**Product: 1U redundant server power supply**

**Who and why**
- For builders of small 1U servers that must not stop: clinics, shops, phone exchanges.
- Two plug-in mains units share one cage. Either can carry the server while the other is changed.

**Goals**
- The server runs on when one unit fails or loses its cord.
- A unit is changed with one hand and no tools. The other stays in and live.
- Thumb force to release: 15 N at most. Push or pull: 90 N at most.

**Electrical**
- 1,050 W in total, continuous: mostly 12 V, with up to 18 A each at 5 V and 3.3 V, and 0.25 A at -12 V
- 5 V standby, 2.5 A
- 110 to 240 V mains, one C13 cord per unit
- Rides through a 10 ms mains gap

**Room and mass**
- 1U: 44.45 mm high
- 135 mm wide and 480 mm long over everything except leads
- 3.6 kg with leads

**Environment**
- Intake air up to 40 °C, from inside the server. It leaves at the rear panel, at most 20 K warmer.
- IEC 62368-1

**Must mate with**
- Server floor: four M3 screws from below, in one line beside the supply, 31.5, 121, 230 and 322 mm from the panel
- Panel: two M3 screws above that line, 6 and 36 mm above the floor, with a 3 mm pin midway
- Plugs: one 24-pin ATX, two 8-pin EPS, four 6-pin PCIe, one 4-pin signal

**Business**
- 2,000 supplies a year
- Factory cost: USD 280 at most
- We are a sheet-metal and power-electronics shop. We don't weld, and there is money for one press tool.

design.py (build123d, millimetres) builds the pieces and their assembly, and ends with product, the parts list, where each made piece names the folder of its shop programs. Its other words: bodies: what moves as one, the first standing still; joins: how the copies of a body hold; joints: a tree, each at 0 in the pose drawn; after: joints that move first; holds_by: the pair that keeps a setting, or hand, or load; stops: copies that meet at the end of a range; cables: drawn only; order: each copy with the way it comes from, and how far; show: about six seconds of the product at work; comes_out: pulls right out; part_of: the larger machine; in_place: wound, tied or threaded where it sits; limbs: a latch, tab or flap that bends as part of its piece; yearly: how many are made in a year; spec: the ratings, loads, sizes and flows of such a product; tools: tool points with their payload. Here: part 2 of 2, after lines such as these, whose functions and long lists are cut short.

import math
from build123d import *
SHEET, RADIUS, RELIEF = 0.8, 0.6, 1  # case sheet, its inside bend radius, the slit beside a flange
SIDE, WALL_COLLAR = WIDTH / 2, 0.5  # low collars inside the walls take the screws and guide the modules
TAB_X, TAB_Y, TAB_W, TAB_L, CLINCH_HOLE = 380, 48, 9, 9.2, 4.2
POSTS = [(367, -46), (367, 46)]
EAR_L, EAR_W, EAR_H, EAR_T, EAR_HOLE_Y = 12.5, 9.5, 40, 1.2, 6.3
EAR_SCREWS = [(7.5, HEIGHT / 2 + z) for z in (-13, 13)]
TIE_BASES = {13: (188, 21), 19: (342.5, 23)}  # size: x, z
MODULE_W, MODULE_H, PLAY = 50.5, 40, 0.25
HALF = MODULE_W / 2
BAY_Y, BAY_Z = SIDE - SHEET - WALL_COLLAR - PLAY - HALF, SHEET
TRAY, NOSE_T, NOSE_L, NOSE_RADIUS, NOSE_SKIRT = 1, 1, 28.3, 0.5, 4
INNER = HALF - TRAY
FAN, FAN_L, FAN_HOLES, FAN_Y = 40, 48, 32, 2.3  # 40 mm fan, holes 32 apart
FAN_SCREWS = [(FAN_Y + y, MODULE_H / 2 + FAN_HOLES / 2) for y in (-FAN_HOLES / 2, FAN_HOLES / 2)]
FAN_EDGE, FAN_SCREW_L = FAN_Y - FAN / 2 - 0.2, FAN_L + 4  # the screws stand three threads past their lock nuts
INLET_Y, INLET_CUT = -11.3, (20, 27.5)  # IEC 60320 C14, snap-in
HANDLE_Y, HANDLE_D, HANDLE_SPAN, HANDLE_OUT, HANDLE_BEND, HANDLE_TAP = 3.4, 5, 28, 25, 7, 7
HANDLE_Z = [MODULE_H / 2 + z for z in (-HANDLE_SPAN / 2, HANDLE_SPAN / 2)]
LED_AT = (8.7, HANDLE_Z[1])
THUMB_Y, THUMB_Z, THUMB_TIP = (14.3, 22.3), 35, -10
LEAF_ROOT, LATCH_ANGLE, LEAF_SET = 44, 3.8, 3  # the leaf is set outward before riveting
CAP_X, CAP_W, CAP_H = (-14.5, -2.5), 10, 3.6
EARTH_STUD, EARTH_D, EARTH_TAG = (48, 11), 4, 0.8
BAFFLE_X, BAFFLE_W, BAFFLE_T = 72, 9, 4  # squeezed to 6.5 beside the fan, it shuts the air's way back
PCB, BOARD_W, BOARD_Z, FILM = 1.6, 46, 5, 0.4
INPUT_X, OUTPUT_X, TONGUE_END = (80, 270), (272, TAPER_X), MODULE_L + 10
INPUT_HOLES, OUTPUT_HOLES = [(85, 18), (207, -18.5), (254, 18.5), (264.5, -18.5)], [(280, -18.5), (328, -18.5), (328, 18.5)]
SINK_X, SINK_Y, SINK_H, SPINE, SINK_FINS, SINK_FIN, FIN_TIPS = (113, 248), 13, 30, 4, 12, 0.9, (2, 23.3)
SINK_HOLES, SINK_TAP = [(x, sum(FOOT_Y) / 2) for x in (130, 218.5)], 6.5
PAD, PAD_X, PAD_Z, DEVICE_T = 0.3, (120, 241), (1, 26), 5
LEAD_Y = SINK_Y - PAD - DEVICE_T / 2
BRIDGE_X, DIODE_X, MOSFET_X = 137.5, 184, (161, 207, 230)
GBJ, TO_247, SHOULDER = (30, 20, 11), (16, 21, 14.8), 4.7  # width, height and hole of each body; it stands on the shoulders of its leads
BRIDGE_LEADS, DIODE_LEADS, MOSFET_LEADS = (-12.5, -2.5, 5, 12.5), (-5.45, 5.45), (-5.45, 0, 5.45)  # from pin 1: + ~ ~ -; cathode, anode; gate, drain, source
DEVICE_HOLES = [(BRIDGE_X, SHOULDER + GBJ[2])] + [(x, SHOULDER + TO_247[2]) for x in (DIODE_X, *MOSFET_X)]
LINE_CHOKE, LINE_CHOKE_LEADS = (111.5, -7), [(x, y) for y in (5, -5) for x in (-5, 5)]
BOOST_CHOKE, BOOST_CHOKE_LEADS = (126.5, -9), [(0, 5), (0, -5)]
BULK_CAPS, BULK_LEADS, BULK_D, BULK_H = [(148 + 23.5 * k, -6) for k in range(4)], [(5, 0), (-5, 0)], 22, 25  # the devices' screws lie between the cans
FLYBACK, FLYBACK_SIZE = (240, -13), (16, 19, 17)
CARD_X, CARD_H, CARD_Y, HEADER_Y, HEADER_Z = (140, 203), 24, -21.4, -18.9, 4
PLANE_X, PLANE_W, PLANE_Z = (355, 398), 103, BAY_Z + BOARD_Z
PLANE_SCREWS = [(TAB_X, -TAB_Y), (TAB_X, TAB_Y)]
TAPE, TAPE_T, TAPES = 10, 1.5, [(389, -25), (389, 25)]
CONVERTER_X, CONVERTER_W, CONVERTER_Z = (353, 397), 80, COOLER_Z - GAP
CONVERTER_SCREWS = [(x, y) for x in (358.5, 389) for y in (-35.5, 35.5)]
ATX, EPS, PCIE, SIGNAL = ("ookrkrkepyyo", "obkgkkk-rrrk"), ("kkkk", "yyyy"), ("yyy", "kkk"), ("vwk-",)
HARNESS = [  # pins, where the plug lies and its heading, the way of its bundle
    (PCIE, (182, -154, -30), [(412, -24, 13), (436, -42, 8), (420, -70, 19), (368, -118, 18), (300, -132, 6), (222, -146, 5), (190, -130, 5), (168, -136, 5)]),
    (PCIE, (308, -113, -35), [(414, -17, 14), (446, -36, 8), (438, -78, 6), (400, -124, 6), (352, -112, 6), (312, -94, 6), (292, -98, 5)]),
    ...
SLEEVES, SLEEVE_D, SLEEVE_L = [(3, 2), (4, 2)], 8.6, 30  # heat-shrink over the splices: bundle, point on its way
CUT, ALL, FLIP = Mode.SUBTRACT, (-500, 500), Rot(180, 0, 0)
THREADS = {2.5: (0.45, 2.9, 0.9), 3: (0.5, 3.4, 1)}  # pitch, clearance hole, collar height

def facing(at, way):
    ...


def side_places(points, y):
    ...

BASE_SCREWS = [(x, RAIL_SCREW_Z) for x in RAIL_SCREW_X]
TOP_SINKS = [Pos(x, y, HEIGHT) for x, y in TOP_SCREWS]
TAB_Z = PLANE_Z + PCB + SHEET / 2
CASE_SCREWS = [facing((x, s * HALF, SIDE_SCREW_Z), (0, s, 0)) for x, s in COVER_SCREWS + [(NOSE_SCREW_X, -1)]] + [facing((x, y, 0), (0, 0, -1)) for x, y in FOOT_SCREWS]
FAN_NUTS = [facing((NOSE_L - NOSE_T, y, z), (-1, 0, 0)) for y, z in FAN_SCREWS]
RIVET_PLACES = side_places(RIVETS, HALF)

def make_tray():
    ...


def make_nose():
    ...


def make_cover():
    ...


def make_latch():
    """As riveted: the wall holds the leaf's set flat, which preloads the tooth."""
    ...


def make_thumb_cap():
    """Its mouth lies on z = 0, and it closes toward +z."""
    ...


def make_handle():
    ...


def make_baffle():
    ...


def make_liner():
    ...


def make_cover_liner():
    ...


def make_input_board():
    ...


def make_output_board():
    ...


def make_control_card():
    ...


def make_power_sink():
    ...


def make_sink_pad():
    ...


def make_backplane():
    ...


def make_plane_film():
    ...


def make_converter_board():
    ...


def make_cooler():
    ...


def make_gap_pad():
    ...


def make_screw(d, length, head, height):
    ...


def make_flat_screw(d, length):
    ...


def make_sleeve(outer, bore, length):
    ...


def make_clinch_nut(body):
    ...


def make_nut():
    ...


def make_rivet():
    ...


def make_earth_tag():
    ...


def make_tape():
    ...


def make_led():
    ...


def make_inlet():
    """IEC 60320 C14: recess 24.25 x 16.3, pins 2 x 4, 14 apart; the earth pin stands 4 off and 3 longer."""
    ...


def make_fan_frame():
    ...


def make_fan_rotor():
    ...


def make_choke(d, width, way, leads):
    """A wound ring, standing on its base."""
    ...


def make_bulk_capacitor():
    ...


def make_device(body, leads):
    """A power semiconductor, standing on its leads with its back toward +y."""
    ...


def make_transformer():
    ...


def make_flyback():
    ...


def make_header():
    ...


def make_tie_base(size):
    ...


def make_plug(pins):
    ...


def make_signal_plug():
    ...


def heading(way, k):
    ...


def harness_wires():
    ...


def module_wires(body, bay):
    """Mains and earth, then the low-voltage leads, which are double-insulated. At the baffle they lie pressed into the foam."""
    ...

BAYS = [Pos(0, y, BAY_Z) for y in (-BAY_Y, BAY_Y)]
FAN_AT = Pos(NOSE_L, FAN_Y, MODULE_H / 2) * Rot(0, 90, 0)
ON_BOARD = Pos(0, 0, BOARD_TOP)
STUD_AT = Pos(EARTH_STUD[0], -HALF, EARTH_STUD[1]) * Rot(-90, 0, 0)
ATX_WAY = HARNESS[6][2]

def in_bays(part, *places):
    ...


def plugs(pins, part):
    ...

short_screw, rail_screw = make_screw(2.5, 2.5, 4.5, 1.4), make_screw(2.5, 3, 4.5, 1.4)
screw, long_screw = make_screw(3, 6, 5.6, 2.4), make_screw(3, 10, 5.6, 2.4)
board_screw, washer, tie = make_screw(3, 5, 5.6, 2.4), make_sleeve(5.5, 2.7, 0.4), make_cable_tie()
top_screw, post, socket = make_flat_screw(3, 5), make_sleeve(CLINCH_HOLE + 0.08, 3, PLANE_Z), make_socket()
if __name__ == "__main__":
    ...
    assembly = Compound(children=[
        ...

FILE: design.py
        *[p * short_screw for p in side_places(EAR_SCREWS, -SIDE - EAR_T) + side_places(BASE_SCREWS, SIDE + SHEET + 0.4)],  # Wall screw
        *[p * washer for p in side_places(BASE_SCREWS, SIDE + SHEET)],  # Toothed washer
        Pos(TIE_BASES[13][0], -SIDE, TIE_BASES[13][1]) * Rot(90, 0, 0) * make_tie_base(13),  # Small tie base-1

        Pos(TIE_BASES[19][0], -SIDE, TIE_BASES[19][1]) * Rot(90, 0, 0) * make_tie_base(19),  # Large tie base-1
        make_cooler(),  # Converter sink-1
        *[p * top_screw for p in TOP_SINKS],  # Top screw
        Pos(0, 0, CONVERTER_Z) * make_gap_pad(),  # Thermal pad-1
        Pos(0, 0, CONVERTER_Z) * FLIP * make_converter_board(),  # Converter board-1
        Pos(0, 0, PLANE_Z) * make_backplane(),  # Backplane-1
        *[Pos(x, y, PLANE_Z) * make_tape() for x, y in TAPES],  # Tape pad
        *[Pos(x, y, TAB_Z + SHEET / 2) * make_clinch_nut(6.3) for x, y in PLANE_SCREWS],  # Clinch nut
        Pos(0, 0, PLANE_Z - TAPE_T - FILM) * make_plane_film(),  # Backplane insulator-1
        *[Pos(0, y, PLANE_Z + PCB / 2) * socket for y in (-BAY_Y, BAY_Y)],  # Edge socket
        *[Pos(x, y) * post for x, y in POSTS],  # Base standoff
        *[Pos(x, y, PLANE_Z + PCB) * screw for x, y in POSTS],  # Screw
        *[Pos(x, y, PLANE_Z) * FLIP * screw for x, y in PLANE_SCREWS],  # Screw
        *[Pos(x, y, CONVERTER_Z - PCB) * FLIP * board_screw for x, y in CONVERTER_SCREWS],  # Converter screw
        *plugs(ATX, make_plug(ATX)),  # ATX plug
        *plugs(EPS, make_plug(EPS)),  # EPS plug
        *plugs(PCIE, make_plug(PCIE)),  # PCIe plug
        *plugs(SIGNAL, make_signal_plug()),  # Signal plug
        *[facing(ATX_WAY[k], heading(ATX_WAY, k)) * tie for k in (1, 2, 3)],  # Cable tie
        *[facing(HARNESS[n][2][k], heading(HARNESS[n][2], k)) * Pos(0, 0, -SLEEVE_L / 2) * make_sleeve(SLEEVE_D + 1, SLEEVE_D, SLEEVE_L) for n, k in SLEEVES],  # Shrink sleeve
        *in_bays(make_tray()),  # Tray
        *in_bays(make_nose()),  # Nose
        *in_bays(make_cover()),  # Cover
        *in_bays(make_flat_screw(2.5, 3), *CASE_SCREWS),  # Case screw
        *in_bays(make_handle(), Pos(0, HANDLE_Y)),  # Handle
        *in_bays(screw, *[facing((NOSE_T, HANDLE_Y, z), (1, 0, 0)) for z in HANDLE_Z]),  # Handle screw
        *in_bays(make_latch()),  # Latch
        *in_bays(make_rivet(), *RIVET_PLACES),  # Rivet
        *in_bays(make_thumb_cap(), Pos(CAP_X[1], sum(THUMB_Y) / 2, THUMB_Z) * Rot(0, -90, 0)),  # Thumb cap
        *in_bays(make_inlet(), Pos(0, INLET_Y, MODULE_H / 2) * Rot(0, -90, 0)),  # Mains inlet
        *in_bays(make_led(), Pos(NOSE_T + 1, *LED_AT) * Rot(0, -90, 0) * Rot(0, 0, 90)),  # Status LED
        *in_bays(make_sleeve(EARTH_D, 0, 8), STUD_AT),  # Earth stud
        *in_bays(make_earth_tag(), STUD_AT * Pos(0, 0, TRAY)),  # Earth ring terminal
        *in_bays(make_sleeve(8, 4.3, 0.5), STUD_AT * Pos(0, 0, TRAY + EARTH_TAG)),  # Earth washer
        *in_bays(make_nut(), STUD_AT * Pos(0, 0, TRAY + EARTH_TAG + 0.5)),  # Earth nut
        *in_bays(make_fan_frame(), FAN_AT),  # Fan frame
        *in_bays(make_fan_rotor(), FAN_AT),  # Fan rotor
        *in_bays(make_clinch_nut(4.9), *FAN_NUTS),  # Lock nut
        *in_bays(make_screw(3, FAN_SCREW_L, 5.6, 2.4), *[facing((NOSE_L + FAN_L, y, z), (1, 0, 0)) for y, z in FAN_SCREWS]),  # Fan screw
        *in_bays(make_sleeve(CLINCH_HOLE, 3, BOARD_Z), *[Pos(x, y) for x, y in INPUT_HOLES + OUTPUT_HOLES]),  # Standoff
        *in_bays(board_screw, *[ON_BOARD * Pos(x, y) for x, y in INPUT_HOLES + OUTPUT_HOLES]),  # Board screw
        *in_bays(make_baffle(), Pos(BAFFLE_X + BAFFLE_T, 0.1 - HALF) * Rot(0, -90, 0)),  # Baffle
        *in_bays(make_liner()),  # Liner
        *in_bays(make_cover_liner(), Pos(0, 0, MODULE_H - SHEET - FILM)),  # Cover liner
        *in_bays(make_input_board(), Pos(0, 0, BOARD_Z)),  # Input board
        *in_bays(make_output_board(), Pos(0, 0, BOARD_Z)),  # Output board
        *in_bays(make_control_card(), ON_BOARD * Pos(0, CARD_Y - PCB, CARD_H / 2) * Rot(-90, 0, 0)),  # Control card
        *in_bays(make_header(), ON_BOARD),  # Card header
        *in_bays(make_transformer(), ON_BOARD),  # Transformer
        *in_bays(make_flyback(), ON_BOARD * Pos(FLYBACK)),  # Standby transformer
        *in_bays(make_choke(23, 14, (1, 0, 0), LINE_CHOKE_LEADS), ON_BOARD * Pos(LINE_CHOKE)),  # Line choke
        *in_bays(make_choke(27, 14, (1, 0, 0), BOOST_CHOKE_LEADS), ON_BOARD * Pos(BOOST_CHOKE)),  # Boost choke
        *in_bays(make_bulk_capacitor(), *[ON_BOARD * Pos(at) for at in BULK_CAPS]),  # Bulk capacitor
        *in_bays(make_power_sink(), ON_BOARD),  # Power sink
        *in_bays(screw, *[Pos(x, y, BOARD_Z) * FLIP for x, y in SINK_HOLES]),  # Sink screw
        *in_bays(make_sink_pad(), ON_BOARD * Pos(0, SINK_Y) * Rot(90, 0, 0)),  # Insulating pad

        *in_bays(make_device(GBJ, BRIDGE_LEADS), ON_BOARD * Pos(BRIDGE_X, LEAD_Y)),  # Bridge rectifier
        *in_bays(make_device(TO_247, DIODE_LEADS), ON_BOARD * Pos(DIODE_X, LEAD_Y)),  # Boost diode
        *in_bays(make_device(TO_247, MOSFET_LEADS), *[ON_BOARD * Pos(x, LEAD_Y) for x in MOSFET_X]),  # Power MOSFET

        *in_bays(long_screw, *[ON_BOARD * facing((x, LEAD_Y - DEVICE_T / 2, z), (0, -1, 0)) for x, z in DEVICE_HOLES]),  # Device screw
    ])


def made(name, material, finish, **more):
    return {name: {"folder": name.lower().replace(" ", "_"), "material": material, "finish": finish, **more}}


def bought(name, what, material, finish, grams, **more):
    return {name: {"bought": what, "material": material, "finish": finish, "grams": grams, **more}}


def thread(d, start, end, male=True):
    return [{"male": male, "d": d, "pitch": THREADS[d][0], "from": [0, 0, start], "to": [0, 0, end]}]


def copies(name, count, first=1):
    return [f"{name}-{k}" for k in range(first, first + count)]


PER_MODULE = {"Case screw": 7, "Handle screw": 2, "Rivet": 2, "Fan screw": 2, "Lock nut": 2, "Standoff": 7, "Board screw": 7, "Sink screw": 2, "Power MOSFET": 3, "Device screw": 5, "Bulk capacitor": 4,
              **dict.fromkeys(["Tray", "Nose", "Cover", "Handle", "Latch", "Thumb cap", "Mains inlet", "Status LED", "Earth stud", "Earth ring terminal", "Earth washer", "Earth nut", "Fan frame", "Baffle", "Liner", "Cover liner",
                               "Input board", "Output board", "Control card", "Card header", "Transformer", "Standby transformer", "Power sink", "Insulating pad", "Bridge rectifier", "Boost diode", "Line choke", "Boost choke"], 1)}
MODULE_JOINS = [("Standoff", "Tray", "press"), ("Earth stud", "Tray", "press"), ("Lock nut", "Nose", "press"), ("Thumb cap", "Latch", "snap"), ("Mains inlet", "Nose", "snap"), ("Status LED", "Nose", "glue"),
                ("Liner", "Tray", "glue"), ("Cover liner", "Cover", "glue"), ("Baffle", "Tray", "glue"), ("Transformer", "Output board", "solder"), ("Card header", "Control card", "solder"),
                *[(name, "Input board", "solder") for name in ("Transformer", "Standby transformer", "Card header", "Bridge rectifier", "Boost diode", "Power MOSFET", "Line choke", "Boost choke", "Bulk capacitor")]]
MODULES = {1: "near module", 2: "far module"}


def of(n, *names):
    """The copies of these pieces in module n."""
    return [c for name in names for c in copies(name, PER_MODULE.get(name, 1), (n - 1) * PER_MODULE.get(name, 1) + 1)]


def put(names, way=(0, 0, 1), travel=45):
    return {"put": names, "from": way, "travel": travel}


def module_steps(n):
    case, front, back, left, right, below = of(n, "Case screw"), (-1, 0, 0), (1, 0, 0), (0, 1, 0), (0, -1, 0), (0, 0, -1)
    return [
        {"group": f"nose {n}", "steps": [put(of(n, "Nose")), {"put": of(n, "Lock nut"), "path": [[-3, 0, 0], [0, 0, -45]]},
                                         put(of(n, "Handle"), front), put(of(n, "Handle screw"), back), put(of(n, "Status LED"), back), put(of(n, "Mains inlet"), front)]},
        {"group": f"sink {n}", "steps": [put(of(n, "Power sink")), put(of(n, "Insulating pad"), right), put(of(n, "Bridge rectifier", "Boost diode", "Power MOSFET"), right), put(of(n, "Device screw"), right)]},
        {"group": f"card {n}", "steps": [put(of(n, "Control card")), put(of(n, "Card header"), left)]},
        {"group": f"boards {n}", "steps": [put(of(n, "Input board")), put(of(n, "Transformer", "Standby transformer", "Line choke", "Boost choke", "Bulk capacitor")), put([f"@card {n}"]),
                                           put([f"@sink {n}"]), put(of(n, "Sink screw"), below), put(of(n, "Output board"), below)]},
        {"group": f"cover {n}", "steps": [put(of(n, "Cover")), put(of(n, "Cover liner"), below)]},
        {"group": MODULES[n], "steps": [
            put(of(n, "Tray")), put(of(n, "Standoff"), below), put(of(n, "Earth stud"), right), put(of(n, "Earth ring terminal"), left, 20), put(of(n, "Earth washer"), left, 20), put(of(n, "Earth nut"), left, 20),
            put(of(n, "Latch")), put(of(n, "Rivet"), left), {"put": [f"@nose {n}"], "path": [[0, 0, 3.5], [-45, 0, 0]]}, put(case[4:5], right), put(case[5:], below),
            put(of(n, "Thumb cap"), front), put(of(n, "Liner")), put(of(n, "Fan frame", "Fan rotor")), put(of(n, "Fan screw"), back, FAN_SCREW_L + 5), put(of(n, "Baffle")), put([f"@boards {n}"]), put(of(n, "Board screw")),
            {"put": [f"@cover {n}"], "path": [[5, 0, 2.9], [0, 0, 45]]}, put(case[:2], right), put(case[2:4], left)]},
        put([f"@{MODULES[n]}"], front, TONGUE_END + 5)]


FAN_NAME = "fan 40 x 48 12 V 14 W 25 CFM 650 Pa, four wires: PWM and tacho"
product = {
    "name": "1U redundant server power supply, 1200 W", "yearly": 2000, "part_of": "1U server",
    "pieces": {
        **made("Shell", "steel DC01", "nickel"), **made("Base", "steel DC01", "nickel"), **made("Rail", "steel DC01", "nickel"), **made("Ear", "steel DC01", "nickel"),
        **made("Tray", "steel DC01", "nickel"), **made("Nose", "steel DC01", "nickel"), **made("Cover", "aluminium 5052-H32", "aluminium"),
        **made("Latch", "stainless spring steel 301", "stainless steel", flexible=True), **made("Thumb cap", "TPE", "black plastic"), **made("Handle", "mild steel S235", "black paint"),
        **made("Power sink", "aluminium 6063-T6", "aluminium"), **made("Converter sink", "aluminium 6063-T6", "aluminium"),
        **made("Liner", "PC V0", "white plastic"), **made("Cover liner", "PC V0", "white plastic"), **made("Backplane insulator", "PC V0", "white plastic", flexible=True),
        **made("Insulating pad", "silicone", "grey rubber"), **made("Thermal pad", "silicone", "grey rubber"),
        **made("Baffle", "foam", "black rubber"),  # closed-cell silicone foam, UL 94 V-0
        **{k: v for name in ("Input board", "Output board", "Control card", "Backplane", "Converter board") for k, v in made(name, "FR4", "green plastic").items()},
        **bought("Rail screw", "precision pan head screw M2.5 x 3, cross recess", "steel", "nickel", 0.3, threads=thread(2.5, 0, -3)),
        **bought("Wall screw", "precision pan head screw M2.5 x 2.5, cross recess", "steel", "nickel", 0.25, threads=thread(2.5, 0, -2.5)),
        **bought("Case screw", "undercut countersunk screw M2.5 x 3, cross recess", "steel", "nickel", 0.15, threads=thread(2.5, -0.7, -3)),
        **bought("Top screw", "undercut countersunk screw M3 x 5, cross recess", "steel", "nickel", 0.3, threads=thread(3, -0.7, -5)),
        **bought("Toothed washer", "toothed lock washer DIN 6797 for M2.5", "steel", "zinc steel", 0.05),
        **bought("Base standoff", f"thin-sheet self-clinching standoff M3 x {PLANE_Z:g}", "steel", "zinc steel", 0.4, threads=thread(3, PLANE_Z, 0, False)),
        **{name: {"bought": "ISO7045 M3x6"} for name in ("Screw", "Handle screw", "Sink screw")},
        **{name: {"bought": "ISO7045 M3x5"} for name in ("Board screw", "Converter screw")}, "Device screw": {"bought": "ISO7045 M3x10"},
        **bought("Fan screw", f"pan head screw M3 x {FAN_SCREW_L}, cross recess, class 4.8", "steel", "nickel", 2.5, threads=thread(3, -30, -FAN_SCREW_L)),
        **bought("Lock nut", "miniature self-clinching lock nut M3", "stainless steel", "stainless steel", 0.2, threads=thread(3, 1.5, -0.75, False)),
        "Standoff": {"bought": "STANDOFF M3x5"}, "Earth stud": {"bought": "STUD M4x8"}, "Earth nut": {"bought": "ISO4032 M4"},
        **bought("Earth washer", "toothed lock washer DIN 6797 for M4", "steel", "zinc steel", 0.1),
        **bought("Status LED", "low-dome LED 3 mm, green, 20 mA", "epoxy", "green plastic", 0.1),
        **bought("Clinch nut", "self-clinching nut M3 for 0.8 sheet", "steel", "zinc steel", 0.3, threads=thread(3, 1.5, -0.75, False)),
        **bought("Tape pad", "double-sided acrylic tape pad 10 x 10 x 1.5", "acrylic foam", "white plastic", 0.1),
        **bought("Rivet", "countersunk solid rivet 2 x 4, as set", "steel", "zinc steel", 0.1, set=True),
        **bought("Earth ring terminal", "bare crimp ring terminal M4, 1.5 mm2", "copper", "tin", 0.7),
        **bought("Mains inlet", "IEC appliance inlet C14, 15 A 250 V, snap-in, 1 mm panel", "pa6", "black plastic", 11),
        **bought("Fan frame", FAN_NAME, "pbt, glass-filled", "black plastic", 50), **bought("Fan rotor", FAN_NAME, "pbt, glass-filled", "black plastic", 20),
        **bought("Transformer", "LLC transformer PQ35, 16:1:1, 75 uH with 12 uH leakage, 12 V 100 A, 12 W loss", "ferrite and copper", "#e0c040 plastic", 130),
        **bought("Standby transformer", "off-line flyback transformer EE19, 120 to 420 V, 132 kHz, 1 mH, 88:5:17, 5 V 3 A and 18 V bias, triple-insulated secondary, reinforced 4 kV", "ferrite and copper", "#e0c040 plastic", 12),
        **bought("Line choke", "common-mode choke 2 x 2 mH, 15 A, 2 W", "ferrite and copper", "copper", 25),
        **bought("Boost choke", "toroidal PFC choke 250 uH, 15 A, 5 W", "iron powder and copper", "copper", 45),
        **bought("Bulk capacitor", "electrolytic capacitor 180 uF 420 V, 22 x 25, 105 C, ripple 1.2 A at 120 Hz", "aluminium", "black plastic", 15),
        **bought("Bridge rectifier", "bridge rectifier GBJ2506, 600 V 25 A, 21 W", "epoxy", "black plastic", 7),
        **bought("Boost diode", "SiC diode TO-247, 650 V 20 A, 4 W", "epoxy", "black plastic", 6),
        **bought("Power MOSFET", "MOSFET TO-247, 900 V 65 mOhm, 7 W", "epoxy", "black plastic", 6),
        **bought("Card header", "pin header 1x14, 2.54 mm pitch, angled", "brass in pa6", "black plastic", 1),
        **bought("Edge socket", "card-edge power connector, 2 x 14 power contacts at 2.54, 9 A each with all loaded, 2 x 5 signal contacts at 1.27, straddle mount", "copper alloy in pbt", "black plastic", 12),
        **bought("ATX plug", "ATX plug, 24 pins, 4.2 pitch", "pa66", "white plastic", 8), **bought("EPS plug", "EPS plug, 8 pins, 4.2 pitch", "pa66", "white plastic", 3),
        **bought("PCIe plug", "PCIe power plug, 6 pins, 4.2 pitch", "pa66", "white plastic", 2.5), **bought("Signal plug", "PMBus plug, 4 pins, 2.54 pitch", "pa66", "black plastic", 1),
        **bought("Small tie base", "adhesive cable tie base 13 x 13", "pa66", "#e8e4d0 plastic", 0.5), **bought("Large tie base", "adhesive cable tie base 19 x 19", "pa66", "#e8e4d0 plastic", 1),
        **bought("Cable tie", "cable tie 2.5 x 100, nylon, 80 N", "pa66", "white plastic", 0.3, flexible=True),
        **bought("Shrink sleeve", "heat-shrink sleeve 12.7, 30 long, as shrunk", "polyolefin", "black rubber", 0.5, flexible=True),
    },
    "bodies": {"cage": ["Shell-1"], **{body: of(n, *PER_MODULE) for n, body in MODULES.items()}, **{f"rotor {n}": of(n, "Fan rotor") for n in MODULES}},
    "joins": [[a, of(n, second)[0], how] for n in MODULES for first, second, how in MODULE_JOINS for a in of(n, first)]
             + [[c, "Shell-1", "press"] for c in copies("Clinch nut", 2)] + [[c, "Base-1", "press"] for c in copies("Base standoff", 2)] + [[c, "Backplane-1", "solder"] for c in copies("Edge socket", 2)]
             + [["Small tie base-1", "Shell-1", "glue"], ["Large tie base-1", "Shell-1", "glue"], ["Thermal pad-1", "Converter sink-1", "glue"]]  # the pad holds by its tack and squeeze
             + [[c, other, "glue"] for c in copies("Tape pad", 2) for other in ("Backplane-1", "Backplane insulator-1")],
    "joints": [{"name": f"pull {n}", "type": "slide", "on": "cage", "moves": body, "at": BAYS[n - 1].position, "axis": [-1, 0, 0], "range": [0, TONGUE_END], "comes_out": True,
                "after": {f"latch {n}": LATCH_ANGLE}, "holds_by": [f"Latch-{n}", "Shell-1"]} for n, body in MODULES.items()]
              + [{"name": f"fan {n}", "type": "hinge", "on": body, "moves": f"rotor {n}", "at": (BAYS[n - 1] * FAN_AT).position, "axis": [1, 0, 0]} for n, body in MODULES.items()],
    "limbs": [{"name": f"latch {n}", "of": f"Latch-{n}", "box": [[THUMB_TIP - 1, 0, 0], [LEAF_ROOT, MODULE_W, MODULE_H]], "at": (BAYS[n - 1] * Pos(LEAF_ROOT, INNER - SHEET / 2, THUMB_Z)).position, "axis": [0, 0, 1],
               "range": [0, LATCH_ANGLE], "with": [f"Thumb cap-{n}"]} for n in MODULES],
    "stops": [s for n in MODULES for s in ({"joint": f"pull {n}", "at": 0, "between": [f"Tray-{n}", "Base-1"]}, {"joint": f"latch {n}", "at": LATCH_ANGLE, "between": [f"latch {n}", f"Nose-{n}"]})],
    "cables": harness_wires() + [w for n, body in MODULES.items() for w in module_wires(body, BAYS[n - 1])],
    "order": [
        {"group": "converter", "steps": [put(["Converter sink-1"]), put(["Thermal pad-1"], (0, 0, -1)), put(["Converter board-1"], (0, 0, -1)), put(copies("Converter screw", 4), (0, 0, -1))]},
        {"group": "backplane", "steps": [put(["Backplane-1"]), put(copies("Edge socket", 2), (-1, 0, 0))]},
        {"group": "floor", "steps": [put(["Base-1"]), put(copies("Base standoff", 2), (0, 0, -1)), put(["@backplane"]), put(copies("Screw", 2))]},
        put(["Shell-1"]), {"put": copies("Clinch nut", 2), "path": [[0, 0, 3], [30, 0, 0]]}, {"put": ["@converter"], "path": [[0, 0, -5], [50, 0, 0]]}, put(copies("Top screw", 4)),
        put(["@floor"], (0, 0, -1)), put(copies("Screw", 2, 3), (0, 0, -1)), put(copies("Tape pad", 2), (0, 0, -1)), put(["Backplane insulator-1"], (0, 0, -1)),
        put(copies("Toothed washer", 5), (0, 1, 0)), put(copies("Wall screw", 5, 3), (0, 1, 0)),
        put(["Rail-1", "Ear-1"], (0, -1, 0)), put(copies("Rail screw", 5) + copies("Wall screw", 2), (0, -1, 0)), put(["Small tie base-1", "Large tie base-1"], (0, -1, 0)),
        put(["ATX plug-1", "Signal plug-1"] + copies("EPS plug", 2) + copies("PCIe plug", 4)), {"put": copies("Cable tie", 3), "in_place": "tied"},
        {"put": copies("Shrink sleeve", len(SLEEVES)), "in_place": "threaded"},
        *module_steps(1), *module_steps(2)],
    "show": [{"light": True, "move": {"fan 1": 720, "fan 2": 720}, "seconds": 1, "steady": True}, {"move": {"latch 1": LATCH_ANGLE}, "seconds": 0.5},
             {"move": {"pull 1": 200, "fan 2": 2160}, "seconds": 2}, {"move": {"pull 1": 0, "fan 2": 3600}, "seconds": 2}, {"move": {"latch 1": 0}, "seconds": 0.5}],
    # It runs on 110 to 240 V; watts is the output; the air and the devices' watts are those of one module that carries it all at 110 V
    "spec": {"volts": 230, "watts": 1200, "mates": [["Mains inlet-1", "C14"], ["Fan frame-1", "fan 40"]],
             "swap": {"pull": [-1, 0, 0], "grip": "Handle-1", "release": "latch 1", "tools": False}, "air": {"in": [1, 0, 0], "watts": 133, "rise": 20}},
}
